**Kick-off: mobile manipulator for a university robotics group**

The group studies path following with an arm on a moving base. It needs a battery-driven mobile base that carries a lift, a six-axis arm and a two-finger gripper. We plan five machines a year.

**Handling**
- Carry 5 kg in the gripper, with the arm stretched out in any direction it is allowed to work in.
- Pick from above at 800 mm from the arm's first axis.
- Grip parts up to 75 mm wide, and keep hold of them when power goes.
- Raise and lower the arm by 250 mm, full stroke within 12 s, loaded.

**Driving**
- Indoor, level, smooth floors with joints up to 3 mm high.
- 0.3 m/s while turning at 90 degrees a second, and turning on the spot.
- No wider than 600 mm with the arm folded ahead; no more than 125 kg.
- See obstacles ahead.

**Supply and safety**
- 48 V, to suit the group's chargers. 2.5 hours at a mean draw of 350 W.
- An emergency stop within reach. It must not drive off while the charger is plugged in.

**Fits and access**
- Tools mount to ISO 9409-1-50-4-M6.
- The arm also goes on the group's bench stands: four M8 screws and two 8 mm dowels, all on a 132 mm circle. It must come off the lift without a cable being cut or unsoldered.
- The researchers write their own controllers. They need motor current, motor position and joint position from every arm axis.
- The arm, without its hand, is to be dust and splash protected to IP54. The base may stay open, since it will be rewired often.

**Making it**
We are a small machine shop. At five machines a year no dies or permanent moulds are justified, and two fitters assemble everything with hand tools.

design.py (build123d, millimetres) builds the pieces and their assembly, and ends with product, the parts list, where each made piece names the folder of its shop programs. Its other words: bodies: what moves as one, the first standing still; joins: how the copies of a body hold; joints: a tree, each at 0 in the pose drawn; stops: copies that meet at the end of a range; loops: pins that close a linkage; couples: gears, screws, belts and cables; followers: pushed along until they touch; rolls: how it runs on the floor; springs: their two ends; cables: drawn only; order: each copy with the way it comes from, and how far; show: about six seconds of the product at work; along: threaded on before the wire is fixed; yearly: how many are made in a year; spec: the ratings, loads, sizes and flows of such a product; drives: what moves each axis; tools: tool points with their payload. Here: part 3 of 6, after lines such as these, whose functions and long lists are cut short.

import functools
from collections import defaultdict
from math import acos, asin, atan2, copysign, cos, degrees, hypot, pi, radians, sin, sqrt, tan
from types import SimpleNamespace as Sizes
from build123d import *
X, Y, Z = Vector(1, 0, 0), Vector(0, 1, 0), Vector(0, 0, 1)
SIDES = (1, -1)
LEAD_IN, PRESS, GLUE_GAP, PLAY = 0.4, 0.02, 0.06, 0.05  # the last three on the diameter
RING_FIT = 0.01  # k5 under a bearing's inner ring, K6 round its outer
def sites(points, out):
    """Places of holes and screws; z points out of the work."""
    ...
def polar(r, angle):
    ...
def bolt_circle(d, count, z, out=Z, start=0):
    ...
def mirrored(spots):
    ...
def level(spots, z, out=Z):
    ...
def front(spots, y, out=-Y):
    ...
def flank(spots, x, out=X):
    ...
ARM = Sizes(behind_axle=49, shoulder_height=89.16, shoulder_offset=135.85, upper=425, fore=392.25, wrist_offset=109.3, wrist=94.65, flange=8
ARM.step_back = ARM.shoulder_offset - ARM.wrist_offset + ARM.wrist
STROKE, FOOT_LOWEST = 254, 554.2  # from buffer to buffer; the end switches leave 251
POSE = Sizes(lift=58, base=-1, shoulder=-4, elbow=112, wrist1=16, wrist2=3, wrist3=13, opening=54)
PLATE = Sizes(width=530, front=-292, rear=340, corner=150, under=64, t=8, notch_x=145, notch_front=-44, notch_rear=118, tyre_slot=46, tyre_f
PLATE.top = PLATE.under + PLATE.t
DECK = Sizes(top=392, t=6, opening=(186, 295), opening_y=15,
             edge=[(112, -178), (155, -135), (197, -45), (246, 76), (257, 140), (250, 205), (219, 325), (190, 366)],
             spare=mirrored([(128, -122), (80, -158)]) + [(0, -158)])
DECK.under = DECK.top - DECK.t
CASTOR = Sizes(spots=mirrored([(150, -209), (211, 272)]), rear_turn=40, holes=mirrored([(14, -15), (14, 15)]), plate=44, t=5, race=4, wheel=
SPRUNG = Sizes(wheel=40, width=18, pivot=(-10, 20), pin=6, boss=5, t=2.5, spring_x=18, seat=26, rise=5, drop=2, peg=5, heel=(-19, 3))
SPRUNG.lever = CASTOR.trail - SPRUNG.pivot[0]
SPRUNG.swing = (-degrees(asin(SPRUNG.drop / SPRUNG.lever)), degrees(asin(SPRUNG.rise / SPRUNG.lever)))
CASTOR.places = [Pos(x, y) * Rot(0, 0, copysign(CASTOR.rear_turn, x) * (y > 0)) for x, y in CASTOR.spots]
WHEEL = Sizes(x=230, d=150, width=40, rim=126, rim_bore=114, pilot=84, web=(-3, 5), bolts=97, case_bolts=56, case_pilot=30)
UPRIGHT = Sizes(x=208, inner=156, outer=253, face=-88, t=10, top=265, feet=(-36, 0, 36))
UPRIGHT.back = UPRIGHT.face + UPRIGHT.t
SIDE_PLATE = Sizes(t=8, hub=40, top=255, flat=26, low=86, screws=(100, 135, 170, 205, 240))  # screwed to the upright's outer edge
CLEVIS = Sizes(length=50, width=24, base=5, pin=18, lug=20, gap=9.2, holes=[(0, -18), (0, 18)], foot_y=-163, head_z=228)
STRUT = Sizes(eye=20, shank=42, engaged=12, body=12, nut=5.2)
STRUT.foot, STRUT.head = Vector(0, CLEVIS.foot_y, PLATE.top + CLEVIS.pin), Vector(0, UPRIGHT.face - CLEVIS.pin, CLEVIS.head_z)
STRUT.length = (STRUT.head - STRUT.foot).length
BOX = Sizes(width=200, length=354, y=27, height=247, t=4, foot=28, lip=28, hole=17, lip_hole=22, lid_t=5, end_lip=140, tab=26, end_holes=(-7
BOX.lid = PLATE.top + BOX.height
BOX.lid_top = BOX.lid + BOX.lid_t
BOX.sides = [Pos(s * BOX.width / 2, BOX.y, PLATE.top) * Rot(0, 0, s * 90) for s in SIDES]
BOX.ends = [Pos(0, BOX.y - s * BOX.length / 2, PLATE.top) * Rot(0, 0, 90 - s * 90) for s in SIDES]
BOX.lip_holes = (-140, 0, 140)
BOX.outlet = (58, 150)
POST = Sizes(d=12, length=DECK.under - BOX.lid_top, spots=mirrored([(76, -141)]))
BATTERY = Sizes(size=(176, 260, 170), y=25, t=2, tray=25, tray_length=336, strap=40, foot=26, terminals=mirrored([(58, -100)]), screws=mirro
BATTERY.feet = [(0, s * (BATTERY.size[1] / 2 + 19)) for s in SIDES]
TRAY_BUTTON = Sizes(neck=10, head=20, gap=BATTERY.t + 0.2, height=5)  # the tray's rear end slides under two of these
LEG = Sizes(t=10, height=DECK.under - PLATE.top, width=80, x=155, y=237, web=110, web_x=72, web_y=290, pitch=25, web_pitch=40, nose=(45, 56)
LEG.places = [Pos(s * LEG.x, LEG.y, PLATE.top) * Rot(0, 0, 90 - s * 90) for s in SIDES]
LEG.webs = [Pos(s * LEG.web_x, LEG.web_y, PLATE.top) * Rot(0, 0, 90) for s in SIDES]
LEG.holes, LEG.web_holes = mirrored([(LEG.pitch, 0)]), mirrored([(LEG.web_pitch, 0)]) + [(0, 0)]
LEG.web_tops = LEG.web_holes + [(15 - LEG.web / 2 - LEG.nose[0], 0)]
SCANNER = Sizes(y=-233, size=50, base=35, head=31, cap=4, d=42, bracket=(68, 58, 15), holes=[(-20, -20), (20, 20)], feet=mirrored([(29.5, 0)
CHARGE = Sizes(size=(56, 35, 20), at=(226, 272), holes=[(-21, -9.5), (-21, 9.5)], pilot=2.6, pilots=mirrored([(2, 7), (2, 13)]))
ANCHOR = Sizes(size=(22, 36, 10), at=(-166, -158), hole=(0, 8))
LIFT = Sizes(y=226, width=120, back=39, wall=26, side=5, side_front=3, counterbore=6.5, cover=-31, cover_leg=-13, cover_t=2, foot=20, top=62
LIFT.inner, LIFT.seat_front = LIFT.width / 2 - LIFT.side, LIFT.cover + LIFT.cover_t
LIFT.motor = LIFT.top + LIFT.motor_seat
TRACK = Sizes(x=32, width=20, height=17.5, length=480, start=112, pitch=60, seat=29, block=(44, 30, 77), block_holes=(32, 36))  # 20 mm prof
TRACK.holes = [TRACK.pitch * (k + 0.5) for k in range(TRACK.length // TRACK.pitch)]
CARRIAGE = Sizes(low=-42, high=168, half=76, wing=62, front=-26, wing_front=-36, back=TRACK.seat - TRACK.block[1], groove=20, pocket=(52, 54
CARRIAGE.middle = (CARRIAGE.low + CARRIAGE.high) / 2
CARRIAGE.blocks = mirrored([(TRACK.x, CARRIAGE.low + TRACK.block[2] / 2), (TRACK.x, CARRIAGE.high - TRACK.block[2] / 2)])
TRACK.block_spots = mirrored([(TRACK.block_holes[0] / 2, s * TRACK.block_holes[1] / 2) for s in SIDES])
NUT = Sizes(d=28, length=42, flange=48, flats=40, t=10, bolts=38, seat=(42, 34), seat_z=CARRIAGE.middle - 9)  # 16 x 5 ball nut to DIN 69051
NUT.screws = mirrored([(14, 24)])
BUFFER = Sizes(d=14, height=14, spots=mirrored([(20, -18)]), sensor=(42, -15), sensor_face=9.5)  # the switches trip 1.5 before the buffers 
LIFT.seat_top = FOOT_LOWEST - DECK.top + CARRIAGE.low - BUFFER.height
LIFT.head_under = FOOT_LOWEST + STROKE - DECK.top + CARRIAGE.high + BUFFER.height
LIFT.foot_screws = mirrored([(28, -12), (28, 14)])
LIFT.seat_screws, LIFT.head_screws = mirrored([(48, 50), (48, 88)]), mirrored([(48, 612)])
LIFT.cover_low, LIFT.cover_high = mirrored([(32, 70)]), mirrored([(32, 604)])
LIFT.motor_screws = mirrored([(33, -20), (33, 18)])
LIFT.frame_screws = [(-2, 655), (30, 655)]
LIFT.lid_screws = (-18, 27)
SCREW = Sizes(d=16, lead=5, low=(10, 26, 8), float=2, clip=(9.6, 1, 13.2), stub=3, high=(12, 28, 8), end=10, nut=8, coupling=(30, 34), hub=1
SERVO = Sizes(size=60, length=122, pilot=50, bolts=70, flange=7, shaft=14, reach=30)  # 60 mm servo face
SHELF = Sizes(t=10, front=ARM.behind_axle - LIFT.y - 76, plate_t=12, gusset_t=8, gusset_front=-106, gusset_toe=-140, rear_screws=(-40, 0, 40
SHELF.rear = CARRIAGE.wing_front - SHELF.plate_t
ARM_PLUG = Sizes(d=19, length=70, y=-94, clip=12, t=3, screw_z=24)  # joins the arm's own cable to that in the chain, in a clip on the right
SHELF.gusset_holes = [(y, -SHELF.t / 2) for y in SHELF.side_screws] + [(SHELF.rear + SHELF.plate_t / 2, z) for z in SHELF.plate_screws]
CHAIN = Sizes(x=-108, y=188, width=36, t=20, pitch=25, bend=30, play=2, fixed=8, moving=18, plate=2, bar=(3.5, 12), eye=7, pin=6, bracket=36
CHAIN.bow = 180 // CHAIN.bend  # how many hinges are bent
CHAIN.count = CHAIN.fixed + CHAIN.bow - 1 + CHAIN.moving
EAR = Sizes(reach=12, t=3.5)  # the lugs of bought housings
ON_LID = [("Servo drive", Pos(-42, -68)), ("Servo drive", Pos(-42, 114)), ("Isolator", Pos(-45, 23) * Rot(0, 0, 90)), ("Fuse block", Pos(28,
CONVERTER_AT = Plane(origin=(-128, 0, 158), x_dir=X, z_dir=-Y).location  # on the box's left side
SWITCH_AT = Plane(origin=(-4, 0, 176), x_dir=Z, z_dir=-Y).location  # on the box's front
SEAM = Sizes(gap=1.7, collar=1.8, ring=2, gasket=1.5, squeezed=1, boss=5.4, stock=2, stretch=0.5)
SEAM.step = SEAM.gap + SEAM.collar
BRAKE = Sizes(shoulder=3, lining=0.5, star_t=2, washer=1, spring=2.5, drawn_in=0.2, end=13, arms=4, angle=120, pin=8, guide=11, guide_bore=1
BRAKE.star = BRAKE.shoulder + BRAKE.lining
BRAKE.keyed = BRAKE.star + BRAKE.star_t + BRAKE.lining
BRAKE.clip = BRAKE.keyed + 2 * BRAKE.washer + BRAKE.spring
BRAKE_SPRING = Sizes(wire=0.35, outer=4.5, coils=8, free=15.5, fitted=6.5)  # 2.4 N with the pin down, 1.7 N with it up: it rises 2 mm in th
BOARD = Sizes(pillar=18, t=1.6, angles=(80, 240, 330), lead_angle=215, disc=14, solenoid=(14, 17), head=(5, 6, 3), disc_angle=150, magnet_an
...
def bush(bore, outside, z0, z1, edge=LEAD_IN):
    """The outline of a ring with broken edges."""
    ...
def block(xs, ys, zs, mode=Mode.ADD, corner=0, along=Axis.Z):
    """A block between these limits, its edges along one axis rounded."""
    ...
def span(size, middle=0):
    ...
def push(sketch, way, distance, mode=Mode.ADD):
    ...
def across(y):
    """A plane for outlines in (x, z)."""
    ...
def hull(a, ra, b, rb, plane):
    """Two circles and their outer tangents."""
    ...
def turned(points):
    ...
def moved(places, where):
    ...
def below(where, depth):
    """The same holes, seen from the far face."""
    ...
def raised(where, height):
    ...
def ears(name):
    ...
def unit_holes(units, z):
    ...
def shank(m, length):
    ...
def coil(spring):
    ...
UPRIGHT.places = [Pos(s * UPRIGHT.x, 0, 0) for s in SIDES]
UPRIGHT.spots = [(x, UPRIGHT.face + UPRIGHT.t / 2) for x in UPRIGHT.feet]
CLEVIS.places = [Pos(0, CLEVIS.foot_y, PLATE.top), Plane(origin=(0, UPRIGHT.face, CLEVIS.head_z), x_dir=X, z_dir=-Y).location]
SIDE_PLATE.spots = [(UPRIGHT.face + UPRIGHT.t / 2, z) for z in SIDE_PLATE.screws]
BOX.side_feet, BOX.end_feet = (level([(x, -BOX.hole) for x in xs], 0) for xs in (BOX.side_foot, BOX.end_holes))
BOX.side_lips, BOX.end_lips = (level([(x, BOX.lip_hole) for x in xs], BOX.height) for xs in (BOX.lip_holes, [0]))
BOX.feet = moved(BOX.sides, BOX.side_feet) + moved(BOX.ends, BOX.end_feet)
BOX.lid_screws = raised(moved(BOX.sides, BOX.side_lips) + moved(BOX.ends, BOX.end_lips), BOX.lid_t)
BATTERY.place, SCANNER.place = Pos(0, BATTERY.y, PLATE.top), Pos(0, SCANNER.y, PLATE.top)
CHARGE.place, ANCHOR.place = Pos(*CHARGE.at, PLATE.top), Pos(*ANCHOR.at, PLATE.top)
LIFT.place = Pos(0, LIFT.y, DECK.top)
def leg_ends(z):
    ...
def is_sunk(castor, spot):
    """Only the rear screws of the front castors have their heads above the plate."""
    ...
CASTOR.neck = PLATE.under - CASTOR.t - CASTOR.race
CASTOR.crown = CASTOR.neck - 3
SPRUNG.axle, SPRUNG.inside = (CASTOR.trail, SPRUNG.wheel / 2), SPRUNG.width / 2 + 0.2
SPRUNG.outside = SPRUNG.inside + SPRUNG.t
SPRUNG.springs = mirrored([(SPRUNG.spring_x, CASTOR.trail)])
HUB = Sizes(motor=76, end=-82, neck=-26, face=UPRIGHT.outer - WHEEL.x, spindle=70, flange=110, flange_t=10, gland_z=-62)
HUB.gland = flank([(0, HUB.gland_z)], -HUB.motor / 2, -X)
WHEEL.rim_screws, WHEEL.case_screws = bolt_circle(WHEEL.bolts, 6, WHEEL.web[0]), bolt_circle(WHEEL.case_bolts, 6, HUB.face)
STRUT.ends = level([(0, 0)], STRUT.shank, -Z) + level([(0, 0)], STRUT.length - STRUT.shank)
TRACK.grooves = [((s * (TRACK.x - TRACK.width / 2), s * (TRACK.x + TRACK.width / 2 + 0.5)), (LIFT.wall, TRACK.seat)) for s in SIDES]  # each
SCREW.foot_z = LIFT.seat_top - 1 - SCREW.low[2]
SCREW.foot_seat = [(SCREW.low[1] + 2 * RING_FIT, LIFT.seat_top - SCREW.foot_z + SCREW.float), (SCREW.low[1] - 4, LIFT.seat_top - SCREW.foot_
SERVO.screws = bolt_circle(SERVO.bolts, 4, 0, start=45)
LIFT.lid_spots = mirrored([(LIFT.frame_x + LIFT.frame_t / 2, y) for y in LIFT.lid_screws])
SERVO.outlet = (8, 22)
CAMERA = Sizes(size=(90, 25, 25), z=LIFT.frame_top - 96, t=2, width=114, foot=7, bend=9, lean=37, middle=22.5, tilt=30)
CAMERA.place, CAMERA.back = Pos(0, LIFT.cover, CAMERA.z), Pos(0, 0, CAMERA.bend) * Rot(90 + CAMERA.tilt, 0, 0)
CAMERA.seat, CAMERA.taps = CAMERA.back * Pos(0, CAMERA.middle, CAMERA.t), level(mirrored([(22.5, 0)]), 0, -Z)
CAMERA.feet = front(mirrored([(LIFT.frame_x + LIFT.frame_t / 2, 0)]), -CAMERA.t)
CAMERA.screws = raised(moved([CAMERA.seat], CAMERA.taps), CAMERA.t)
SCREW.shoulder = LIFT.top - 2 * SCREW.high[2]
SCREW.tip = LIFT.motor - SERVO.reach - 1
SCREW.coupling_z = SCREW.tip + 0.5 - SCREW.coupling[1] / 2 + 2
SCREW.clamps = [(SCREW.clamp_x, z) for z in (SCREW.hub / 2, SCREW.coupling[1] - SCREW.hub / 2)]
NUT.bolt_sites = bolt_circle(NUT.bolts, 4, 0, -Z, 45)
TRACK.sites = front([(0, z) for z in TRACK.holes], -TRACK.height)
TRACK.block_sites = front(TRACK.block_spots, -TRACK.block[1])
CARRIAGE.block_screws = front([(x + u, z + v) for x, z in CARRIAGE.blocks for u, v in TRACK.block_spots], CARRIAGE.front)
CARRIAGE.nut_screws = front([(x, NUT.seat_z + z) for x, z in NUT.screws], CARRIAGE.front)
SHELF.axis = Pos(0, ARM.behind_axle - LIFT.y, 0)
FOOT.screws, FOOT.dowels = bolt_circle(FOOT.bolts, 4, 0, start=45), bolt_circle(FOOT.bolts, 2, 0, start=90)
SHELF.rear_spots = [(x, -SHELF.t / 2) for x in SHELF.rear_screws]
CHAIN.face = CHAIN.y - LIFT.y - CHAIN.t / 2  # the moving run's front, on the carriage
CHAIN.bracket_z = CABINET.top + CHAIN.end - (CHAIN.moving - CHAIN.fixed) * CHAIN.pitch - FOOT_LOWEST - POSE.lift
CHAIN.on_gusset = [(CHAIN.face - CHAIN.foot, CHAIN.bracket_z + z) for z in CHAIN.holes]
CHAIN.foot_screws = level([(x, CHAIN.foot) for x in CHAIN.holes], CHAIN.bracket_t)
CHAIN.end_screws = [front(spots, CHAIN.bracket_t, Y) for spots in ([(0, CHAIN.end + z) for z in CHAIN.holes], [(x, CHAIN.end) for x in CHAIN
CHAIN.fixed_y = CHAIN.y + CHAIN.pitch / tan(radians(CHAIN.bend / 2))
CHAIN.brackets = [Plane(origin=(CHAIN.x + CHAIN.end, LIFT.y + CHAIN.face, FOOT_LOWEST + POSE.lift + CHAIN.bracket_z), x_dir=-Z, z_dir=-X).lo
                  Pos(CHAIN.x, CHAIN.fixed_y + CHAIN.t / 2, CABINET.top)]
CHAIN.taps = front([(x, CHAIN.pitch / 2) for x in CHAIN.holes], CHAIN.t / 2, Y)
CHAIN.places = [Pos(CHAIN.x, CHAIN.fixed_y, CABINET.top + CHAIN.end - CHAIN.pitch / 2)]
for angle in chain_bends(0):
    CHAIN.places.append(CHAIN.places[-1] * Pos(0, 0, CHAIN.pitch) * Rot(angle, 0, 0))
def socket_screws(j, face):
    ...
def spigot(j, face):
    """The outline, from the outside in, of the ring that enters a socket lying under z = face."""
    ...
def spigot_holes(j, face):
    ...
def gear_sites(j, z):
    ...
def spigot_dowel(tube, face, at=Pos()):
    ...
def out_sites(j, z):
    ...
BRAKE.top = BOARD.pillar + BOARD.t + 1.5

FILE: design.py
def make_brake_pin():
    """A hardened, hollow piston round its spring. Raised, it stands 2.5 out of its guide and 6 in it."""
    r, pocket, crown = BRAKE.pin / 2 - PLAY, BRAKE.pocket / 2, BRAKE_SPRING.fitted - BRAKE.seat
    return turned([(0, crown), (pocket, crown), (pocket, -BRAKE.seat), (r, -BRAKE.seat, 0.3), (r, BRAKE.shoulder, 0.1), (BRAKE.stem / 2, BRAKE.shoulder), (BRAKE.stem / 2, BRAKE.top, 0.3), (0, BRAKE.top)])


def make_pin_guide():
    return turned(bush(BRAKE.pin, BRAKE.guide, -BRAKE.seat, BRAKE.shoulder, 0.3))


def make_brake_spring():
    return coil(BRAKE_SPRING)


def plug_holes(at, spots):
    return [tuple((at * Pos(*spot)).position)[:2] for spot in spots]


def drive_board(j):
    """The cable from the branch comes up through the notch behind its socket."""
    with BuildPart() as part:
        with BuildSketch():
            Circle(j.board / 2)
            Circle(j.bush / 2, mode=CUT)
            with Locations(Rot(0, 0, SOCKETS.branch) * Pos(j.sockets - j.cable / 2 - 1 + j.board / 2, -BOARD.notch - j.board / 2, 0)):
                RectangleRounded(j.board, j.board, BOARD.notch_corner, mode=CUT)
            with Locations(*j.pillar_spots):
                Circle(1.6, mode=CUT)
            with Locations(j.pin):
                Circle(BRAKE.stem / 2 + 0.3, mode=CUT)
            for plug, at in j.plugs:
                for d, spots in ((plug.hole, plug.pins), (plug.peg, plug.pegs)):
                    with Locations(*plug_holes(at, spots)):
                        Circle(d / 2, mode=CUT)
        extrude(amount=BOARD.t)
    return part.part


def make_large_drive_board():
    return drive_board(LARGE)


def make_small_drive_board():
    return drive_board(SMALL)


# ---- Bought parts of a joint
def make_stator(j):
    outside, bore, (z0, z1) = j.stator / 2 - GLUE_GAP / 2, j.stator_bore / 2, j.core
    with BuildPart() as part:
        turn([(bore, z0), (bore + 1.5, z0), (bore + 1.5, z0 - j.turns, 1), (outside - 2, z0 - j.turns, 1), (outside - 2, z0), (outside, z0, 0.3), (outside, z1, 0.3), (outside - 2, z1), (outside - 2, z1 + j.turns, 1),
              (bore + 1.5, z1 + j.turns, 1), (bore + 1.5, z1), (bore, z1)])
        with Locations((0, 0, (z0 + z1) / 2)):
            with PolarLocations(bore + (outside - bore) / 2 - 2.5, 18, start_angle=10):
                Box(outside - bore + 1.5, 1.2, 3 * (z1 - z0), mode=CUT)
    return part.part


def make_rotor(j):
    r, bore, hub = j.stator_bore / 2 - 0.5, j.seats[1] / 2, j.collar / 2
    with BuildPart() as part:
        turn([(bore, j.core[0] - 1), (r, j.core[0] - 1), (r, j.core[1] + 1), (hub, j.core[1] + 1), (hub, j.rear_z), (bore, j.rear_z, 0.3)])
        with PolarLocations(r, 16):
            Box(3, 1, 4 * j.wall, mode=CUT)
    return part.part


def make_output_bearing(j):
    with BuildPart() as part:
        turn(bush(j.race + 0.1, j.gear - PLAY, *j.ring_z))
        clear(gear_sites(j, j.ring_z[0]), j.screw, j.ring_z[1] - j.ring_z[0])
    return part.part


def make_circular_spline(j):
    with BuildPart() as part:
        turn([(j.pitch / 2, j.output, LEAD_IN), (j.spline / 2, j.output, LEAD_IN), (j.spline / 2, j.ring_z[0]), (j.race / 2, j.ring_z[0]), (j.race / 2, j.ring_z[1] - 1), (j.pitch / 2 + 1.5, j.ring_z[1] - 1),
              (j.pitch / 2 + 1.5, j.wave[1]), (j.pitch / 2, j.wave[1])])
        tap(out_sites(j, j.output), j.screw, 3 * j.screw + 1)
    return part.part


def make_flexspline(j):
    r, brim = j.pitch / 2 - 0.1, j.race / 2 + 0.5
    with BuildPart() as part:
        turn([(r - 0.5, j.wave[0]), (r, j.wave[0]), (r, j.brim - 1), (brim, j.brim - 1), (brim, j.ring_z[1]), (j.gear / 2 - PLAY / 2, j.ring_z[1]), (j.gear / 2 - PLAY / 2, j.brim), (brim, j.brim), (brim, j.brim - 0.5), (r - 0.5, j.brim - 0.5)])
        clear(gear_sites(j, j.ring_z[1]), j.screw, j.brim - j.ring_z[1])
    return part.part


def make_wave_generator(j):
    r, (z0, z1) = j.pitch / 2 - 0.65, j.wave
    with BuildPart() as part:
        turn([(0, z0), (0.72 * r, z0), (0.72 * r, z0 + 1.5), (0.9 * r, z0 + 1.5), (0.9 * r, z0), (r, z0), (r, z1), (0.9 * r, z1), (0.9 * r, z1 - 1.5), (0.72 * r, z1 - 1.5), (0.72 * r, z1), (0, z1)])
        with BuildSketch(Plane.XY.offset(z0)):
            Circle(j.seats[0] / 2)
            Rectangle(j.flats[0] + GLUE_GAP, j.gear, mode=Mode.INTERSECT)
        extrude(amount=z1 - z0, mode=CUT)
    return part.part


def make_shaft_seal(shaft, outside, width):
    r, lip = outside / 2, shaft / 2
    return turned([(lip, 0), (r, 0, 0.3), (r, width, 0.3), (r - 1, width), (r - 1, 1), (lip + 1, 1), (lip + 1, width - 1), (lip, width - 1)])


def make_wave_washer(j):  # drawn flat
    return turned(bush(j.rear[1] - 5, j.rear[1] - 0.4, -BRAKE.drawn_in, END_FLOAT, 0))


def make_brake_lining(j):
    return turned(bush(j.seats[0] + 0.2, j.collar, 0, BRAKE.lining, 0))


def make_wave_spring(j):  # its waves drawn as one fold
    inner, outer, t, low = j.seats[0] / 2 + 0.2, j.collar / 2 - 0.4, 0.4, -BRAKE.drawn_in
    return turned([(inner, low), (outer, low), (outer, BRAKE.spring), (inner, BRAKE.spring), (inner, BRAKE.spring - t), (outer - t, BRAKE.spring - t), (outer - t, low + t), (inner, low + t)])


def make_circlip(groove, t, outside):
    with BuildPart() as part:
        turn(bush(groove, outside, 0, t, 0))
        block((0, outside), span(2), (0, t), CUT)
    return part.part


def make_code_disc(j):
    """It sits on the shaft's end face, clear of the brake."""
    r, hub = j.seats[0] / 2, BRAKE.end - 1
    return turned([(r, hub), (r + 2, hub), (r + 2, BRAKE.end), (j.disc, BRAKE.end), (j.disc, BOARD.disc), (j.bore / 2, BOARD.disc), (j.bore / 2, BRAKE.end), (r, BRAKE.end)])


def magnet_screw(j):
    return flank([(0, LINER.screw)], -j.magnet / 2, -X)


def make_magnet_ring(j):
    with BuildPart() as part:
        turn(bush(j.tube[0] + GLUE_GAP, j.magnet, 0, LINER.hub, 0.3))
        tap(magnet_screw(j), 3, j.magnet / 2, through=True)
    return part.part


def make_seam_band(j):  # its bore is the free one, which is stretched over the seat
    return turned(bush(2 * (j.seat_r - SEAM.stretch * j.band_t), 2 * j.branch_r, -j.band, 0, 0))


def make_encoder_head():
    """Its window looks up, at the code disc."""
    with BuildPart() as part:
        Box(*BOARD.head, align=STAND)
        block(span(2), span(3), (BOARD.head[2] - 0.3, BOARD.head[2]), CUT)
    return part.part


def make_absolute_head():
    """Its sensing face looks toward -x, at the magnet ring's two tracks."""
    length, width, height = BOARD.head
    with BuildPart() as part:
        block(span(length), span(width), (0, 1.5))
        block((-length / 2, 0), span(width), (0, height + 2))
    return part.part


def make_socket(kind):  # socket and plug drawn as one
    (width, length, height), (plug_width, plug_length) = kind.size, kind.plug
    with BuildPart() as part:
        block(span(width), (-length, 0), (0, height))
        block(span(plug_width), (0, plug_length), (0.3, height - 0.3), corner=0.8, along=Axis.Y)
        block(span(3.4), (-3, plug_length - 1), (height - 0.3, height + 1.4))
        for x, y in kind.pins:
            block(span(0.6 * kind.hole, x), (y - 0.3 * kind.hole, 1 - length), (1.5, 1.5 + 0.6 * kind.hole))
            rounds(level([(x, y)], 1.6), 0.6 * kind.hole, BOARD.t + 2.6, mode=Mode.ADD)
    return part.part


def make_brake_solenoid():  # its plunger, inside, bears on the brake pin's stem
    with BuildPart() as part:
        turn(bush(0, BOARD.solenoid[0], 0, BOARD.solenoid[1]))
        rounds(level([(0, 0)], 0, -Z), BRAKE.stem + 0.6, BRAKE.top + BRAKE.stroke - BOARD.pillar - BOARD.t)
    return part.part


def make_board_pillar():
    with BuildPart() as part:
        with BuildSketch():
            RegularPolygon(2.5, 6, major_radius=False)
        extrude(amount=BOARD.pillar)
        turn([(0, 0), (1.5, 0), *shank(3, 5)])
        tap(level([(0, 0)], BOARD.pillar), 3, 7)
    return part.part


# ---- Foot, tubes and tool flange
def make_arm_foot():
    seat = FOOT.height - LARGE.band
    with BuildPart() as part:
        turn([(FOOT.bore / 2, 0, LEAD_IN), (FOOT.d / 2, 0, LEAD_IN), (FOOT.d / 2, FOOT.t, 1.5), (FOOT.bolts / 2 + 2, FOOT.t), (LARGE.r, seat), (LARGE.seat_r, seat), (LARGE.seat_r, FOOT.height, 0.2),
              (LARGE.socket / 2, FOOT.height, LEAD_IN), (LARGE.socket / 2, seat - 0.5), (FOOT.bore / 2, seat - 0.5)])
        rounds(raised(FOOT.screws, FOOT.t), FOOT.seat, 0, above=FOOT.height)
        block((-FOOT.d, 0), span(FOOT.slot[0]), (0, FOOT.slot[1]), CUT)
        drill(raised(FOOT.screws, FOOT.t), FOOT.hole, FOOT.t)
        drill(below(FOOT.dowels[:1], 0), FOOT.dowel + PLAY, 6.5, ream=True, through=False)
        drill(below(FOOT.dowels[1:], 0), FOOT.dowel + 0.2, 6.5, through=False)  # wider, for the error in the dowels' spacing
        clear(socket_screws(LARGE, FOOT.height), LARGE.screw, LARGE.seat_r - LARGE.socket / 2 + 0.5, sunk=True)
    return part.part


FOOT.cable_z = LARGE.cable / 2 + 0.6


def make_foot_grommet():
    with BuildPart() as part:
        block((2 - FOOT.d / 2, 18 - FOOT.d / 2), span(FOOT.slot[0]), (0, FOOT.slot[1]))
        rounds(flank([(0, FOOT.cable_z)], 0), LARGE.cable, FOOT.d)
        block((-FOOT.d, 0), span(1), (0, FOOT.cable_z), CUT)
    return part.part


ARM_PLUG.wall = -CARRIAGE.half - SHELF.gusset_t - CHAIN.x + 5
ARM_PLUG.screw = flank([(0, ARM_PLUG.screw_z)], ARM_PLUG.wall, -X)


def make_arm_connector():  # plug and socket drawn as one
    r, end, tail = ARM_PLUG.d / 2, ARM_PLUG.length / 2, LARGE.cable / 2 + 2
    half = [(0, -end), (tail, -end), (r - 1.5, 10 - end), (r - 1.5, -14), (r, -14, 0.8)]
    return turned(half + [(x, -z, *edge) for x, z, *edge in half[::-1]])


def make_connector_clip():
    r, wall = ARM_PLUG.d / 2, ARM_PLUG.wall
    with BuildPart() as part:
        rounds(front([(0, 0)], -ARM_PLUG.clip / 2), 2 * (r + ARM_PLUG.t), ARM_PLUG.clip, mode=Mode.ADD)
        block((0, wall), span(ARM_PLUG.clip), (0, 8))
        block((wall - ARM_PLUG.t, wall), span(ARM_PLUG.clip), (0, ARM_PLUG.screw_z + 6))
        rounds(front([(0, 0)], -ARM_PLUG.clip / 2), 2 * r, ARM_PLUG.clip)
        block((-2 * r, 0), span(ARM_PLUG.clip), span(1.5 * r), CUT)
        clear(raised(ARM_PLUG.screw, ARM_PLUG.t), 4, ARM_PLUG.t)
    return part.part


UPPER.dowel = (UPPER.bolts / 2, 0)


def tube_sites(z):
    return bolt_circle(UPPER.bolts, UPPER.count, z, start=180 / UPPER.count)


def make_tube_adaptor():
    with BuildPart() as part:
        turn([(LARGE.spigot_bore / 2, UPPER.collar, LEAD_IN), (LARGE.branch_r, UPPER.collar, 0.2), (LARGE.branch_r, 0, 0.2), *spigot(LARGE, 0)])
        tap(tube_sites(UPPER.collar), 4, 8.5)
        drill(level([UPPER.dowel], UPPER.collar), LINK.dowel - PRESS, 6, ream=True, through=False)
        spigot_holes(LARGE, 0)
    return part.part


def make_tube_flange():
    r, pilot = (UPPER.seat - LINK.glue) / 2, LARGE.spigot_bore / 2 - PLAY / 2
    with BuildPart() as part:
        turn([(r - 4, -3, LEAD_IN), (pilot, -3, LEAD_IN), (pilot, 0), (LARGE.branch_r, 0, 0.2), (LARGE.branch_r, UPPER.flange, 2), (r, UPPER.flange), (r, UPPER.flange + UPPER.lap, 0.6), (r - 4, UPPER.flange + UPPER.lap, LEAD_IN)])
        clear(tube_sites(UPPER.flange), 4, UPPER.flange)
        drill(level([UPPER.dowel], UPPER.flange), LINK.dowel + PRESS, UPPER.flange, ream=True)
        spigot_dowel(UPPER, UPPER.flange)
    return part.part


def link_dowels(tube):
    return flank([(0, z) for z in (tube.lap / 2, tube.length - tube.lap / 2)], tube.d / 2)


def link_tube(tube):
    end = [(tube.bore / 2, tube.lap + 1.5), (tube.seat / 2, tube.lap + 1), (tube.seat / 2, 0, LEAD_IN), (tube.d / 2, 0, LEAD_IN)]
    with BuildPart() as part:
        turn(end + [(r, tube.length - z, *edge) for r, z, *edge in end[::-1]])
        drill(link_dowels(tube), LINK.dowel + PRESS, (tube.d - tube.bore) / 2, ream=True)
    return part.part


def make_upper_tube():
    return link_tube(UPPER)


def make_forearm_tube():
    return link_tube(FORE)

def make_forearm_adaptor():
    r = (FORE.seat - LINK.glue) / 2
    with BuildPart() as part:
        turn([(SMALL.spigot_bore / 2, FORE.collar + 2), (r - 3, FORE.collar + 2), (r - 3, FORE.collar + FORE.lap, LEAD_IN), (r, FORE.collar + FORE.lap, 0.6), (r, FORE.collar), (SMALL.r, FORE.collar, 0.2), (SMALL.r, 0, 0.2), *spigot(SMALL, 0)])
        spigot_holes(SMALL, 0)
        spigot_dowel(FORE, FORE.collar, Rot(0, 0, 180))
    return part.part


FLANGE.screws, FLANGE.pin = bolt_circle(FLANGE.bolts, 4, -ARM.flange, -Z, 45), level([(0, -FLANGE.bolts / 2)], -ARM.flange, -Z)
FLANGE.outlet = front([(0, FLANGE.socket_z)], -SMALL.branch_r)


def make_tool_flange():
    face, seat, step = -SMALL.face, -SMALL.face - SMALL.band, FLANGE.step - ARM.flange
    with BuildPart() as part:
        turn([(0, step + 2), (FLANGE.room / 2, step + 2), (FLANGE.room / 2, seat - 0.5), (SMALL.socket / 2, seat - 0.5), (SMALL.socket / 2, face, LEAD_IN), (SMALL.seat_r, face, 0.2), (SMALL.seat_r, seat), (SMALL.branch_r, seat),
              (SMALL.branch_r, step, 1.5), (FLANGE.d / 2, step), (FLANGE.d / 2, -ARM.flange, LEAD_IN), (FLANGE.recess / 2, -ARM.flange, LEAD_IN), (FLANGE.recess / 2, step - 0.3), (0, step - 0.3)])
        tap(FLANGE.screws, 6, 10)
        drill(FLANGE.pin, FLANGE.dowel, 7, ream=True, through=False)
        tap(FLANGE.outlet, 8, SMALL.branch_r - FLANGE.room / 2 + 1, through=True, pitch=1)
        clear(socket_screws(SMALL, face), SMALL.screw, SMALL.seat_r - SMALL.socket / 2 + 0.5, sunk=True)
    return part.part


def make_tool_converter():
    side, height = FLANGE.converter
    with BuildPart() as part:
        block(span(side), span(side), (0, height), corner=2)
    return part.part


def make_tool_socket():
    return turned([(0, -12), (4, -12, 0.4), (4, 0), (5.5, 0), (5.5, 3, 0.5), (4.5, 3), (4.5, 10, 2), (0, 10)])


def make_wrist_strap():
    return turned(bush(2 * SMALL.branch_r, 2 * (SMALL.branch_r + STRAP.t), *span(STRAP.width), 0))


def make_lead_connector():  # plug and socket drawn as one
    (nut, wide), bore = CONNECTOR.nut, STRAP.lead / 2
    half = [(bore, 0), (bore + 1, 0), (CONNECTOR.d / 2, 9), (CONNECTOR.d / 2, (CONNECTOR.length - wide) / 2), (nut / 2, (CONNECTOR.length - wide) / 2, 0.6)]
    return turned(half + [(r, CONNECTOR.length - z, *edge) for r, z, *edge in half[::-1]])


def make_strap(d):
    """Hook-and-loop tape round a limb of diameter d and the gripper's lead, which lies toward +x."""
    lead = (d / 2 + STRAP.lead / 2 + 0.3, 0)
    with BuildPart() as part:
        for extra, mode in ((STRAP.t, Mode.ADD), (0, CUT)):
            push(hull((0, 0), d / 2 + extra, lead, STRAP.lead / 2 + 0.3 + extra, Plane.XY.offset(-STRAP.width / 2)), Z, STRAP.width, mode)
    return part.part


# ================================================================ Gripper
GRIP.screws = sites([(*polar(GRIP.bolts / 2, a), GRIP.plate) for a in GRIP.angles], Z)
GRIP.notches = level([polar(GRIP.notch_circle / 2, a) for a in GRIP.angles], GRIP.top)
GRIP.flange_screws, GRIP.pin = bolt_circle(FLANGE.bolts, 4, GRIP.plate, start=45), level([(0, FLANGE.bolts / 2)], 0, -Z)
GRIP.cheek_feet = level(GRIP.cheek_screws, GRIP.top)
GRIP.board_z = GRIP.plate + 0.5
GRIP.inlet = sites([(*polar(GRIP.d / 2, GRIP.lead_angle), GRIP.lead_z)], (*polar(1, GRIP.lead_angle), 0))
GRIP.ceiling = GRIP.top - GRIP.roof
GRIP.pockets = [(span(GRIP.boss + 2), (0, GRIP.boss / 2 + 0.2), (GRIP.top - 5, WORM.seat_top + 0.2)), (span(WORM.block[0] + 0.06), (0, WORM.block[1] / 2 + 0.03), span(WORM.block[2] + 0.06, WORM.block_z))]
GRIP.worm_way = (span(WORM.thrust[0] + 1), (0, (WORM.thrust[0] + 1) / 2), (WORM.block_z, GRIP.hood[1] + 5))
GRIP_MOTOR.taps = bolt_circle(GRIP_MOTOR.bolts, 4, 0)
FINGER.crank_forks = [(FINGER.wheel_w, (-20, FINGER.hub + 0.3)), (FINGER.spring_w, (FINGER.crank - 7, 2 * FINGER.crank))]
FINGER.link_forks = [(FINGER.crank_w, (-20, FINGER.eye + 0.04)), (FINGER.tip_w, (FINGER.link - 8, 2 * FINGER.link))]  # the first one's floor is the stop that keeps the pads parallel
FINGER.knuckle_forks = [(2 * GRIP.thick, (-20, 19)), (FINGER.tip_w, (FINGER.arm - 9, 2 * FINGER.arm))]


def make_gripper_coupling():
    recess = FLANGE.d / 2 + PLAY
    with BuildPart() as part:
        turn([(0, 0), (recess, 0), (recess, -GRIP.skirt, LEAD_IN), (GRIP.d / 2, -GRIP.skirt, LEAD_IN), (GRIP.d / 2, GRIP.plate, LEAD_IN), (0, GRIP.plate)])
        clear(GRIP.flange_screws, 6, GRIP.plate, sunk=True)
        drill(GRIP.pin, FLANGE.dowel - PRESS, GRIP.plate, ream=True)
        tap(GRIP.screws, 3, GRIP.plate + GRIP.skirt, through=True)
        tap(level(GRIP.board_screws, GRIP.plate), 3, GRIP.plate, through=True)
    return part.part


def make_gripper_cup():
    seat, pilot, (notch, deep) = (WORM.bearing[1] - RING_FIT) / 2, GRIP_MOTOR.pilot / 2, GRIP.notch
    with BuildPart() as part:
        turn([(pilot, GRIP.ceiling, 0.3), (GRIP.room / 2, GRIP.ceiling), (GRIP.room / 2, GRIP.plate, LEAD_IN), (GRIP.d / 2, GRIP.plate, LEAD_IN), (GRIP.d / 2, GRIP.top, 0.6), (GRIP.boss / 2, GRIP.top),
              (GRIP.boss / 2, WORM.seat_top, LEAD_IN), (seat, WORM.seat_top, LEAD_IN), (seat, WORM.foot), (pilot, WORM.foot)])
        rounds(GRIP.notches, notch, deep)
        clear(raised(GRIP.screws, GRIP.top - deep - GRIP.plate), 3, GRIP.top - deep - GRIP.plate)
        clear(raised(GRIP_MOTOR.taps, GRIP.top), 3, GRIP.roof, sunk=True)
        tap(moved([Pos(), Rot(0, 0, 180)], GRIP.cheek_feet), 3, GRIP.roof, through=True)
        tap(GRIP.inlet, 8, (GRIP.d - GRIP.room) / 2 + 1, through=True, pitch=1)
    return part.part


def make_lead_gland():
    bore = STRAP.lead / 2
    with BuildPart() as part:
        turn([(bore, -6), (4, -6, 0.5), (4, 2.5), (5.5, 2.5, 0.3), (5.5, 9), (3.5, 12), (bore, 12)])
        with BuildSketch():
            RegularPolygon(5.5, 6, major_radius=False)
            Circle(bore, mode=CUT)
        extrude(amount=2)
    return part.part


def pie(centre, r, first, last, plane=Plane.XY):
    """A slice of a circle between these angles."""
    rim = [Vector(centre) + Vector(polar(r, a)) for a in (first, (first + last) / 2, last)]
    with BuildSketch(plane) as sketch:
        with BuildLine():
            ThreePointArc(*rim)
            Polyline(rim[2], centre, rim[0])
        make_face()
    return sketch.sketch


def make_gripper_cheek():
    """Two of them close the greased gear room; the cranks' hubs fill its only openings."""
    side = [(GRIP.half, GRIP.top), (GRIP.half, GRIP.palm, 8), (GRIP.hood[0], GRIP.palm, 4.5), (*GRIP.hood, 4)]
    with BuildPart() as room:
        push(pie(FINGER.crank_pivot, WORM.outside / 2 + 0.3, 111, 270, across(0)), Y, GRIP.inner)
        fillet(room.edges().filter_by(Axis.Y).sort_by(Axis.Z)[-1], GRIP.pocket_corner)
        block((0, GRIP.boss / 2 + 6), (0, GRIP.inner), (GRIP.top - 5, WORM.block_z - WORM.block[2] / 2 - 0.03))
        block((0, FINGER.crank_pivot[0]), (0, GRIP.inner), (GRIP.top - 5, FINGER.crank_pivot[1]))
        for opening in (0, GRIP.stroke):
            knee = Vector(FINGER.crank_pivot) + Vector(polar(FINGER.crank, 90 - FINGER.lean_at(opening) - FINGER.lag))
            push(hull(FINGER.crank_pivot, FINGER.hub + 0.3, (knee.X, knee.Y), FINGER.eye + 0.5, across(0)), Y, GRIP.inner)
        mirror(about=Plane.YZ)
    with BuildPart() as part:
        push(outline(side + [(-x, *rest) for x, *rest in side[::-1]], across(0)), Y, GRIP.thick)
        block(span(GRIP.foot[0]), (GRIP.thick, GRIP.thick + GRIP.foot[1]), (GRIP.top, GRIP.top + GRIP.foot[2]))
        add(room.part, mode=CUT)
        for limits in GRIP.pockets:
            block(*limits, CUT, GRIP.pocket_corner, Axis.Y)
        block(*GRIP.worm_way, CUT)
        drill(front(mirrored([FINGER.crank_pivot]), GRIP.inner), 5 - PRESS, GRIP.thick - GRIP.inner, ream=True)
        drill(front(mirrored([FINGER.knuckle_pivot]), GRIP.inner), 4 - PRESS, GRIP.thick - GRIP.inner, ream=True)
        clear(below(GRIP.cheek_feet, 0), 3, GRIP.foot[2])
    return part.part


def make_shaft_block():
    with BuildPart() as part:
        block(*map(span, WORM.block), corner=GRIP.pocket_corner, along=Axis.Y)
        drill(level([(0, 0)], WORM.block[2] / 2), WORM.thrust[0], WORM.block[2], ream=True)
    return part.part


WORM.journals = [(WORM.bearing[0] + RING_FIT, WORM.foot, WORM.seat_top), (WORM.thrust[0] - PLAY, WORM.thrust_z, WORM.top)]
WORM.slots = [(span(2 * WORM.d), span(WORM.pin + 0.1), (WORM.foot, WORM.foot + WORM.slot)),  # for the pin in the motor's shaft
              (span(2 * WORM.d), span(WORM.release[0]), (WORM.top - WORM.release[1], WORM.top))]  # for a screwdriver, which opens the fingers without power
WORM.root, WORM.crest = WORM.d / 2 - 1.25 * WORM.module, WORM.d / 2 + WORM.module


def groove_width(r):
    return WORM.lead / 2 + WORM.backlash + 2 * (r - WORM.d / 2) * tan(radians(WORM.pressure))


def make_worm():
    """One right-hand start, hardened and polished; its groove passes +x at the thread's lower end."""
    (z0, z1), neck, (low, high) = WORM.thread, WORM.neck / 2, (d / 2 for d, *_ in WORM.journals)
    with BuildPart() as groove:
        with BuildLine() as path:
            Helix(WORM.lead, WORM.lead, WORM.d / 2)
        sweep(outline([(r, s * groove_width(r) / 2) for s in SIDES for r in (WORM.root, WORM.crest + 0.2)[::s]], across(0)), path.line, is_frenet=True)
    with BuildPart() as part:
        turn([(0, WORM.foot), (low, WORM.foot, 0.2), (low, WORM.seat_top), (low + 1, WORM.seat_top, 0.2), (low + 1, z0 - 1), (WORM.crest, z0), (WORM.crest, z1, 0.8), (neck, z1), (neck, WORM.thrust_z, 0.2),
              (high, WORM.thrust_z), (high, WORM.top, 0.2), (0, WORM.top)])
        turn(bush(WORM.neck, 2 * WORM.d, WORM.shoulder, z0, 0), CUT)
        for k in range(-1, int((z1 - z0) / WORM.lead) + 2):
            add(Pos(0, 0, z0 + k * WORM.lead) * groove.part, mode=CUT)
        drill(level([(0, 0)], WORM.foot, -Z), GRIP_MOTOR.shaft + 0.2, GRIP_MOTOR.reach + 1, through=False)
        for limits in WORM.slots:
            block(*limits, CUT)
    return part.part


WORM.centres, WORM.gaps = WORM.wheel_r + WORM.d / 2, [WORM.step * (k - 0.5) for k in range(WORM.sector + 1)]


def tooth_gap(z):
    """The section of the gap that the worm's thread rolls out of its wheel, z off the middle plane; the worm's axis lies along y."""
    deepest, slope, rise = sqrt((WORM.crest + 0.25 * WORM.module) ** 2 - z ** 2), tan(radians(WORM.pressure)), WORM.lead / (2 * pi)
    shallowest = WORM.centres - WORM.outside / 2 - 0.1
    flanks = []
    for side in SIDES:
        points = []
        for k in range(7):
            depth = deepest + (shallowest - deepest) * k / 6
            x, r = WORM.centres - depth, hypot(depth, z)
            on_thread = side * ((WORM.lead - groove_width(r)) / 2 + WORM.backlash) + rise * atan2(z, depth)
            contact = (WORM.wheel_r - x) / (side * slope * depth / r + rise * z / r ** 2)  # where the flank's normal passes the pitch point
            if not k:
                root = polar(x, degrees(on_thread / x))
            points.append(Vector(x, contact).rotate(Axis.Z, degrees((on_thread - contact) / WORM.wheel_r)))
        flanks.append([Vector(root), *points])
    with BuildSketch(Plane.XY.offset(z)) as gap:
        with BuildLine():
            for root, *points in flanks:
                Line(root, points[0])
                Spline(points)
            for k in (0, -1):
                Line(flanks[0][k], flanks[1][k])
        make_face()
    return gap.sketch


WORM.key_line = WORM.step * (WORM.sector / 2 - 0.75)  # a quarter of a tooth off the middle, so that the same sector, turned over, meets the worm's other side


def worm_sector(toothed):
    """Throated: its teeth wrap the worm and touch it along lines 15 mm long in all, at 250 MPa under the rated grip and 450 MPa at the peak."""
    faces = span(FINGER.wheel_w)
    with BuildPart() as gap:
        loft([tooth_gap(k * (FINGER.wheel_w + 0.2) / 4) for k in range(-2, 3)])
    with BuildPart() as part:
        push(pie((0, 0), WORM.outside / 2, WORM.gaps[0], WORM.gaps[-1], Plane.XY.offset(faces[0])), Z, FINGER.wheel_w)
        Cylinder(FINGER.hub, FINGER.wheel_w)
        fillet(part.edges().filter_by(Axis.Z).filter_by(lambda edge: abs(edge.center().length - FINGER.hub) < 0.01), GRIP.pocket_corner)
        if toothed:
            Torus(WORM.centres, WORM.d / 2 - WORM.module, rotation=(0, 0, 180), mode=CUT)
            for angle in WORM.gaps:
                add(Rot(0, 0, angle) * gap.part, mode=CUT)
        drill(level([(0, 0)], faces[1]), 5 + PLAY, FINGER.wheel_w, ream=True)
        drill(level([polar(-FINGER.key, WORM.key_line)], faces[1]), 3 - PRESS, FINGER.wheel_w, ream=True)
    return part.part


def make_worm_sector():
    return worm_sector(toothed=True)


def make_thrust_race():
    bore, outside, height = WORM.thrust
    return turned(bush(bore, outside, 0, height / 2, 0.2))


def make_gripper_motor():
    with BuildPart() as part:
        turn([(0, -GRIP_MOTOR.length), (GRIP_MOTOR.d / 2, -GRIP_MOTOR.length, 1), (GRIP_MOTOR.d / 2, 0, LEAD_IN), ((GRIP_MOTOR.pilot - PLAY) / 2, 0), ((GRIP_MOTOR.pilot - PLAY) / 2, 1.2, 0.2), (0, 1.2)])
        rounds(level([(0, 0)], 2), GRIP_MOTOR.shaft + PLAY, 10)
        tap(GRIP_MOTOR.taps, 3, 5)
    return part.part


def make_gripper_motor_shaft():
    with BuildPart() as part:
        turn(bush(0, GRIP_MOTOR.shaft, -7.9, GRIP_MOTOR.reach, 0.3))
        drill(flank([(0, GRIP_MOTOR.pin_z)], GRIP_MOTOR.shaft / 2), WORM.pin - PRESS, GRIP_MOTOR.shaft)
    return part.part


def make_gripper_board():
    with BuildPart() as part:
        with BuildSketch():
            Circle(GRIP.board / 2)
            with Locations(*GRIP.board_screws):
                Circle(1.6, mode=CUT)
        extrude(amount=BOARD.t)
    return part.part


def make_nylon_washer():
    return turned(bush(3.2, 7, 0, 0.5, 0))


def finger_bar(length, r0, r1, width):
    """A link along z, from its pivot at the origin."""
    push(hull((0, 0), r0, (0, length), r1, across(-width / 2)), Y, width)


def forks(slots):
    for width, zs in slots:
        block(span(40), span(width + FINGER.side_play), zs, CUT)


def pivot(z, d, width):
    drill(front([(0, z)], -width / 2), d, width, ream=True)


def make_finger_crank():
    with BuildPart() as part:
        finger_bar(FINGER.crank, FINGER.hub, FINGER.eye, FINGER.crank_w)
        forks(FINGER.crank_forks)
        pivot(0, 5 + PLAY, FINGER.crank_w)
        drill(front([polar(FINGER.key, 90 - FINGER.key_angle)], -FINGER.crank_w / 2), 3 - PRESS, FINGER.crank_w, ream=True)
        pivot(FINGER.crank, 4 + PLAY, FINGER.crank_w)
    return part.part


def make_finger_link():
    with BuildPart() as part:
        finger_bar(FINGER.link, FINGER.eye, FINGER.eye, FINGER.link_w)
        forks(FINGER.link_forks)
        pivot(0, 4 - PRESS, FINGER.link_w)
        pivot(FINGER.link, 4 - PRESS, FINGER.link_w)
    return part.part


def make_finger_knuckle():
    with BuildPart() as part:
        finger_bar(FINGER.arm, FINGER.tip_eye, FINGER.tip_eye, FINGER.knuckle_w)
        forks(FINGER.knuckle_forks)
        for s in SIDES:
            block(span(40), (s * FINGER.link_w / 2, s * FINGER.knuckle_w), (FINGER.arm - FINGER.waist, 2 * FINGER.arm), CUT)
        pivot(0, 4 + PLAY, FINGER.knuckle_w)
        pivot(FINGER.arm, 4 - PRESS, FINGER.link_w)
    return part.part


FINGER.seat = FINGER.pad_t + FINGER.rubber - FINGER.pad_face
FINGER.pad_sites = flank([(0, z) for z in FINGER.pad_screws], FINGER.seat)


def make_fingertip():
    back = FINGER.seat + 7
    with BuildPart() as part:
        push(hull((0, 0), FINGER.tip_eye, FINGER.heel, FINGER.tip_eye, across(-FINGER.tip_w / 2)), Y, FINGER.tip_w)
        push(outline([(FINGER.seat, 0), (12, -2), (back, 11, 8), (back, FINGER.tip - 4), (back - 3, FINGER.tip), (FINGER.seat, FINGER.tip)], across(-FINGER.tip_w / 2)), Y, FINGER.tip_w)
        drill(front([(0, 0), FINGER.heel], -FINGER.tip_w / 2), 4 + PLAY, FINGER.tip_w, ream=True)
        clear(raised(FINGER.pad_sites, 7), 3, 7, sunk=True)
        drill(flank([(0, sum(FINGER.pad_screws) / 2)], back), 3, 7)  # for the dowel of other pads
    return part.part


def pad(x, t):
    block((x - t, x), span(FINGER.pad[0]), (FINGER.pad_z, FINGER.pad_z + FINGER.pad[1]), corner=4, along=Axis.X)


def make_pad_plate():
    with BuildPart() as part:
        pad(FINGER.seat, FINGER.pad_t)
        tap(FINGER.pad_sites, 3, FINGER.pad_t, through=True)
    return part.part


def make_pad_rubber():
    with BuildPart() as part:
        pad(FINGER.seat - FINGER.pad_t, FINGER.rubber)
    return part.part


# The torsion spring's tips, about the knee in the crank's frame: one on the crank's floor, one on the link's.
FINGER.spring_tips = [Vector(4.5, -2, -6.6), (Rot(0, FINGER.knee - 180, 0) * Pos(4.5, 2, FINGER.eye - 0.36)).position]


def make_finger_spring():
    with BuildPart() as part:
        turn(bush(5, 6.6, -2.6, 2.6, 0), at=across(0))
        for tip in FINGER.spring_tips:
            root = Vector(tip.X, 0, tip.Z).normalized() * 2.9 + Y * tip.Y
            rounds(sites([tip], tip - root), 0.8, (tip - root).length, mode=Mode.ADD)
    return part.part


# ================================================================ Where each copy lies, and the order of assembly
PLACES, BODIES, JOINS, JOINTS, COUPLES, DRIVES, SPRINGS, STOPS, LOOPS, FOLLOWERS, ORDER = defaultdict(list), defaultdict(list, frame=[]), [], [], [], [], [], [], [], [], []
HERE = Pos()
SCREW_KINDS = {"Cap": "ISO4762", "Sunk": "ISO10642", "Button": "ISO7380", "Set": "ISO4026"}


def point(at, p=(0, 0, 0)):
    return [round(v, 4) for v in (at * Pos(p)).position]


def way(at, v):
    return [round(c, 6) for c in Vector(v).transform(Plane(at).reverse_transform, is_direction=True).normalized()]


class Bench:
    """Pieces that are put together in one frame, step by step."""

    def __init__(self, name, frame, body, steps=None):
        self.name, self.frame, self.body, self.steps = name, frame, body, [] if steps is None else steps

    def at(self, frame=HERE, body=None):
        """The same run of steps, in another frame or on another body."""
        return Bench(self.name, self.frame * frame, body or self.body, self.steps)

    def place(self, piece, at=HERE, body=None):
        PLACES[piece].append(self.frame * at)
        BODIES[body or self.body].append(name := f"{piece}-{len(PLACES[piece])}")
        return name

    def step(self, names, come=Z, travel=60, **how):
        self.steps.append({"put": names, **(how or {"from": way(self.frame, come), "travel": travel})})
        return names

    def put(self, piece, at=HERE, come=Z, travel=60, join=(), **how):
        name = self.step([self.place(piece, at)], come, travel, **how)[0]
        JOINS.extend([name, other, kind] for other, kind in zip(join[::2], join[1::2]))
        return name

    def screws(self, kind, where, travel=60):
        piece, by_way = kind.replace(" ", " screw "), defaultdict(list)
        for at in where:
            by_way[tuple(way(at, Z))].append(self.place(piece, at))
        return [name for come, names in by_way.items() for name in self.step(names, come, travel)]

    def aside(self, name, frame=HERE, body=None):
        return Bench(name, self.frame * frame, body or self.body)

    def fit(self, group, come=Z, travel=200, **how):
        self.steps.append({"group": group.name, "steps": group.steps})
        self.step(["@" + group.name], come, travel, **how)

    def bearing(self, name, at, come, inner, outer, travel=80):
        return self.step([self.place(f"{name} inner ring", at, inner), self.place(f"{name} outer ring", at, outer)], come, travel)

    def units(self, units, z):
        for name, at in units:
            self.put(name, Pos(0, 0, z) * at, travel=100)
        self.screws("Cap M4x8", unit_holes(units, z + EAR.t), 100)


def joint(name, on, moves, at, axis=Z, limits=None, kind="hinge", **more):
    JOINTS.append({"name": name, "type": kind, "on": on, "moves": moves, "at": point(at), "axis": way(at, axis), **({"range": list(limits)} if limits else {}), **more})


robot = Bench("robot", HERE, "frame", ORDER)
ROLLING = []

# ---- Chassis
bottom_plate = robot.put("Bottom plate", Pos(0, 0, PLATE.under))
for k, at in enumerate(CASTOR.places, 1):
    castor, fork, wheel = robot.at(Pos(at.position)), f"castor fork {k}", f"castor wheel {k}"
    if at.position.Y > 0:
        carrier, axle = fork, Pos(0, CASTOR.trail, CASTOR.wheel / 2) * Rot(0, 90, 0)
        parts = [robot.place("Castor plate", at), castor.place("Castor fork", body=fork), castor.place("Castor wheel", axle, wheel)]
    else:
        carrier, axle = f"castor arm {k}", Pos(0, *SPRUNG.axle) * Rot(0, 90, 0)
        parts = [robot.place("Sprung castor plate", at), castor.place("Sprung castor fork", body=fork), castor.place("Sprung castor wheel", axle, wheel), castor.place("Sprung castor arm", body=carrier)]
        for spot in SPRUNG.springs:
            parts.append(castor.place("Sprung castor spring", Pos(*spot, SPRUNG.seat), fork))
            SPRINGS.append({"copy": parts[-1], "from": [fork, point(castor.frame, (*spot, CASTOR.crown))], "to": [carrier, point(castor.frame, (*spot, SPRUNG.seat))]})
        joint(carrier, fork, carrier, castor.frame * Pos(0, *SPRUNG.pivot), X, SPRUNG.swing)
        STOPS += [{"joint": carrier, "at": end, "between": [parts[3], parts[1]]} for end in SPRUNG.swing]
    castor.step(parts, -Z, 80)
    for spot in CASTOR.holes:
        robot.at(at).screws("Sunk M5x12" if is_sunk(at, spot) else "Button M5x12", level([spot], PLATE.top))
    joint(f"castor swivel {k}", "frame", fork, castor.frame * Pos(0, 0, CASTOR.neck))
    joint(f"castor roll {k}", carrier, wheel, castor.frame * axle)
    ROLLING.append([f"castor roll {k}", parts[2]])

for s, side, at in zip(SIDES, ("left", "right"), UPRIGHT.places):
    corner, wheel, middle = robot.at(at), f"{side} wheel", Pos(0, UPRIGHT.face + UPRIGHT.t / 2, 0)
    corner.put("Wheel upright", middle * Rot(0, 0, 90 - s * 90) * middle.inverse())
    corner.screws("Cap M5x20", level(UPRIGHT.spots, PLATE.under, -Z))
    for foot in CLEVIS.places:
        corner.at(foot).put("Strut clevis")
        corner.at(foot).screws("Cap M5x12", level(CLEVIS.holes, CLEVIS.base), 30)
    strut = corner.aside(f"{side} strut", Plane(origin=STRUT.foot, x_dir=X, z_dir=STRUT.head - STRUT.foot).location)
    strut.put("Turnbuckle")
    for end in (HERE, Pos(0, 0, STRUT.length) * Rot(180, 0, 0)):  # one end of each strut has a left-hand thread; both are listed alike
        strut.at(end).put("Nut M6", Pos(0, 0, STRUT.shank - STRUT.nut), -Z)
        strut.at(end).put("Rod end", come=-Z)
    corner.fit(strut, (0, -1, 1), 100)
    corner.screws("Cap M6x25", moved(CLEVIS.places, flank([(0, CLEVIS.pin)], CLEVIS.width / 2)), 40)
    drive, axle = robot.aside(f"{side} wheel unit"), Pos(s * WHEEL.x, 0, WHEEL.d / 2)
    hub = drive.at(axle * Rot(0, 0, 90 - s * 90) * Rot(0, 90, 0))
    case, output = hub.step([hub.place("Hub drive case"), hub.place("Hub drive output", body=wheel)])
    hub.at(HUB.gland[0]).put("Cable gland")
    rim = hub.at(body=wheel).put("Wheel rim", travel=100)
    hub.at(body=wheel).screws("Cap M5x16", raised(WHEEL.rim_screws, WHEEL.web[1] - WHEEL.web[0]))
    tyre = hub.at(body=wheel).put("Tyre", travel=100, join=(rim, "glue"))
    drive.put("Side plate", Pos(s * (UPRIGHT.outer + SIDE_PLATE.t / 2), 0, 0), X * s)
    hub.screws("Cap M6x20", raised(WHEEL.case_screws, SIDE_PLATE.t))
    robot.fit(drive, travel=300)
    robot.screws("Button M5x20", flank(SIDE_PLATE.spots, s * (UPRIGHT.outer + SIDE_PLATE.t), X * s))
    joint(wheel, "frame", wheel, axle, X)
    DRIVES.append({"joint": wheel, "by": [case, output], "rated": 16, "peak": 25, "speed": 600, "brake": True})  # 0.64 N m and 3000 rpm through 30:1
    ROLLING.append([wheel, tyre])


def wall(piece, at, feet, come=-Y):
    robot.at(at).put(piece, come=come, travel=40)
    robot.at(at).screws("Button M5x10", raised(feet, BOX.t))


for at in BOX.sides:
    wall("Box side", at, BOX.side_feet, Z)
wall("Box end", BOX.ends[1], BOX.end_feet)
bay = robot.at(BATTERY.place)
for spot in BATTERY.buttons:
    bay.put("Tray button", Pos(*spot))
bay.screws("Button M5x12", level(BATTERY.buttons, TRAY_BUTTON.height))
store = bay.aside("battery")  # with the scanner and the front wall off, two screws free it to slide out forward; all are reached from above
battery_tray = store.put("Battery tray")
for spot in BATTERY.feet:
    store.put("Clinch stud M5", Pos(*spot), -Z, join=(battery_tray, "press"))
for piece in ("Battery", "Battery strap"):
    store.put(piece, Pos(0, 0, BATTERY.t), travel=250)
for spot in BATTERY.feet:
    store.put("Nut M5", Pos(*spot, 2 * BATTERY.t))
bay.fit(store, -Y, 500)
bay.screws("Cap M5x10", level(BATTERY.screws, BATTERY.t))
lid = robot.aside("box lid", Pos(0, 0, BOX.lid))
box_lid = lid.put("Box lid")
lid.put("Lid grommet", Pos(*BOX.outlet, 0))
for spot in POST.spots:
    lid.put("Deck post", Pos(*spot, BOX.lid_t))
lid.screws("Sunk M4x12", level(POST.spots, 0, -Z))
robot.fit(lid)
wall("Box end", BOX.ends[0], BOX.end_feet)
robot.screws("Sunk M4x10", BOX.lid_screws)
for name, at in (("Converter", BOX.sides[0] * CONVERTER_AT), ("Network switch", BOX.ends[0] * SWITCH_AT)):
    robot.put(name, at, travel=200)
    robot.at(at).screws("Cap M4x8", raised(ears(name), EAR.t), 15)
robot.units(ON_LID, BOX.lid_top)
for piece, places in (("Rear upright", LEG.places), ("Column web", LEG.webs)):
    for at in places:
        robot.put(piece, at, travel=350)
robot.screws("Sunk M5x20", below(leg_ends(0), PLATE.t))
scanner = robot.aside("scanner", SCANNER.place)
scanner_bracket = scanner.put("Scanner bracket")
for spot in SCANNER.dowels:
    scanner.put("Dowel 4x10", Pos(*spot, -4), -Z, join=(scanner_bracket, "press"))
scanner.step([scanner.place("Scanner", Pos(0, 0, SCANNER.bracket[2])), scanner.place("Scanner cap", Pos(0, 0, SCANNER.bracket[2] + SCANNER.base + SCANNER.head))])
scanner.screws("Sunk M3x20", level(SCANNER.holes, 0, -Z))
robot.fit(scanner)
robot.at(SCANNER.place).screws("Button M4x20", level(SCANNER.feet, SCANNER.bracket[2]))
robot.put("Charge socket", CHARGE.place)
robot.at(CHARGE.place).screws("Button M4x25", level(CHARGE.holes, CHARGE.size[2]))
robot.put("Cable anchor", ANCHOR.place)
robot.at(ANCHOR.place).screws("Button M4x16", level([ANCHOR.hole], ANCHOR.size[2]))

# ---- Lift
FOOT.z = FOOT_LOWEST + POSE.lift
CARRIAGE.place = Pos(0, LIFT.y, FOOT.z)
RISE = Pos(0, 0, FOOT.z - DECK.top)
lift = robot.aside("lift", LIFT.place)
lift.put("Column")
for s in SIDES:
    track = lift.at(Pos(s * TRACK.x, TRACK.seat, TRACK.start))
    track.put("Lift rail", come=-Y)
    track.screws("Cap M5x16", raised(TRACK.sites, -8.5))
lift.put("Lower seat", come=-Y, travel=80)
lift.screws("Cap M6x16", front(LIFT.seat_screws, LIFT.back - LIFT.counterbore, Y))

buffers = [lift.put("Buffer", Pos(*spot, LIFT.seat_top), travel=600) for spot in BUFFER.spots]
for piece in ("End switch", "Thin nut M8"):
    lift.put(piece, Pos(*BUFFER.sensor, LIFT.seat_top), travel=600)
carriage = lift.at(RISE, "carriage")
for x, z in CARRIAGE.blocks[::2]:
    carriage.put("Rail block", Pos(x, TRACK.seat, z), travel=600)
spindle = lift.aside("spindle", body="carriage")
nut = spindle.at(RISE * Pos(0, 0, NUT.seat_z))
ball_screw, ball_nut = spindle.step([spindle.place("Ball screw", body="screw"), nut.place("Ball nut")])
nut.put("Nut seat", travel=500)
nut.screws("Cap M5x20", raised(NUT.bolt_sites, NUT.t))
low_bearing = spindle.bearing("Foot bearing", Pos(0, 0, SCREW.foot_z), -Z, "screw", "frame")
JOINS.append([low_bearing[0], ball_screw, "press"])
spindle.at(body="screw").put("Foot circlip", Pos(0, 0, SCREW.foot_z - SCREW.clip[1]), -Z, join=(ball_screw, "snap"))
lift.fit(spindle, path=[[0, 0, 30], [0, -100, 0]])
for x, z in CARRIAGE.blocks[1::2]:
    carriage.put("Rail block", Pos(x, TRACK.seat, z), travel=600)
slide = carriage.put("Carriage", come=-Y)
carriage.screws("Cap M5x20", raised(CARRIAGE.block_screws, -10))
carriage.screws("Sunk M5x12", CARRIAGE.nut_screws)
head = lift.aside("head")
upper_seat = head.put("Upper seat")
buffers += [head.put("Buffer", Pos(*spot, LIFT.head_under) * Rot(180, 0, 0), -Z) for spot in BUFFER.spots]
for piece in ("End switch", "Thin nut M8"):
    head.put(piece, Pos(*BUFFER.sensor, LIFT.head_under) * Rot(180, 0, 0), -Z)
lift.fit(head)
lift.screws("Cap M6x16", front(LIFT.head_screws, LIFT.back - LIFT.counterbore, Y))
for k in range(2):
    lift.bearing("Head bearing", Pos(0, 0, SCREW.shoulder + k * SCREW.high[2]), Z, "screw", "frame")
lift.at(body="screw").put("Lock nut", Pos(0, 0, LIFT.top))
lift.put("Motor seat", travel=100)
lift.screws("Cap M5x50", level(LIFT.motor_screws, LIFT.motor - 15))
coupling = lift.at(body="screw").put("Coupling", Pos(0, 0, SCREW.coupling_z), join=(ball_screw, "clamp"))
lift_motor = lift.step([lift.place("Lift motor", Pos(0, 0, LIFT.motor)), lift.place("Lift motor shaft", Pos(0, 0, LIFT.motor), "screw")])
JOINS.append([coupling, lift_motor[1], "clamp"])
lift.screws("Cap M5x16", raised(SERVO.screws, LIFT.motor + SERVO.flange), 130)
for s in SIDES:
    lift.put("Frame side", Pos(s * (LIFT.frame_x + LIFT.frame_t / 2), 0, 0), X * s)
    lift.screws("Cap M5x16", flank(LIFT.frame_screws, s * (LIFT.frame_x + LIFT.frame_t), X * s))
lift.put("Frame lid", Pos(0, 0, LIFT.frame_top))
lift.screws("Sunk M4x16", level(LIFT.lid_spots, LIFT.frame_top + LIFT.lid_t))
camera = lift.aside("camera", CAMERA.place)
camera.put("Camera bracket")
camera.at(CAMERA.seat).put("Depth camera")
camera.screws("Button M3x5", CAMERA.screws)
lift.fit(camera, -Y)
lift.screws("Button M3x6", moved([CAMERA.place], CAMERA.feet))
lift.put("Column cover", come=-Y)
lift.screws("Button M4x8", front(LIFT.cover_low + LIFT.cover_high, LIFT.cover))
joint("lift", "frame", "carriage", CARRIAGE.place, limits=(-POSE.lift, STROKE - POSE.lift), kind="slide")
joint("lift screw", "frame", "screw", LIFT.place)
COUPLES.append({"follows": "lift screw", "drive": "lift", "ratio": -360 / SCREW.lead, "between": [ball_screw, ball_nut], "unit": True})
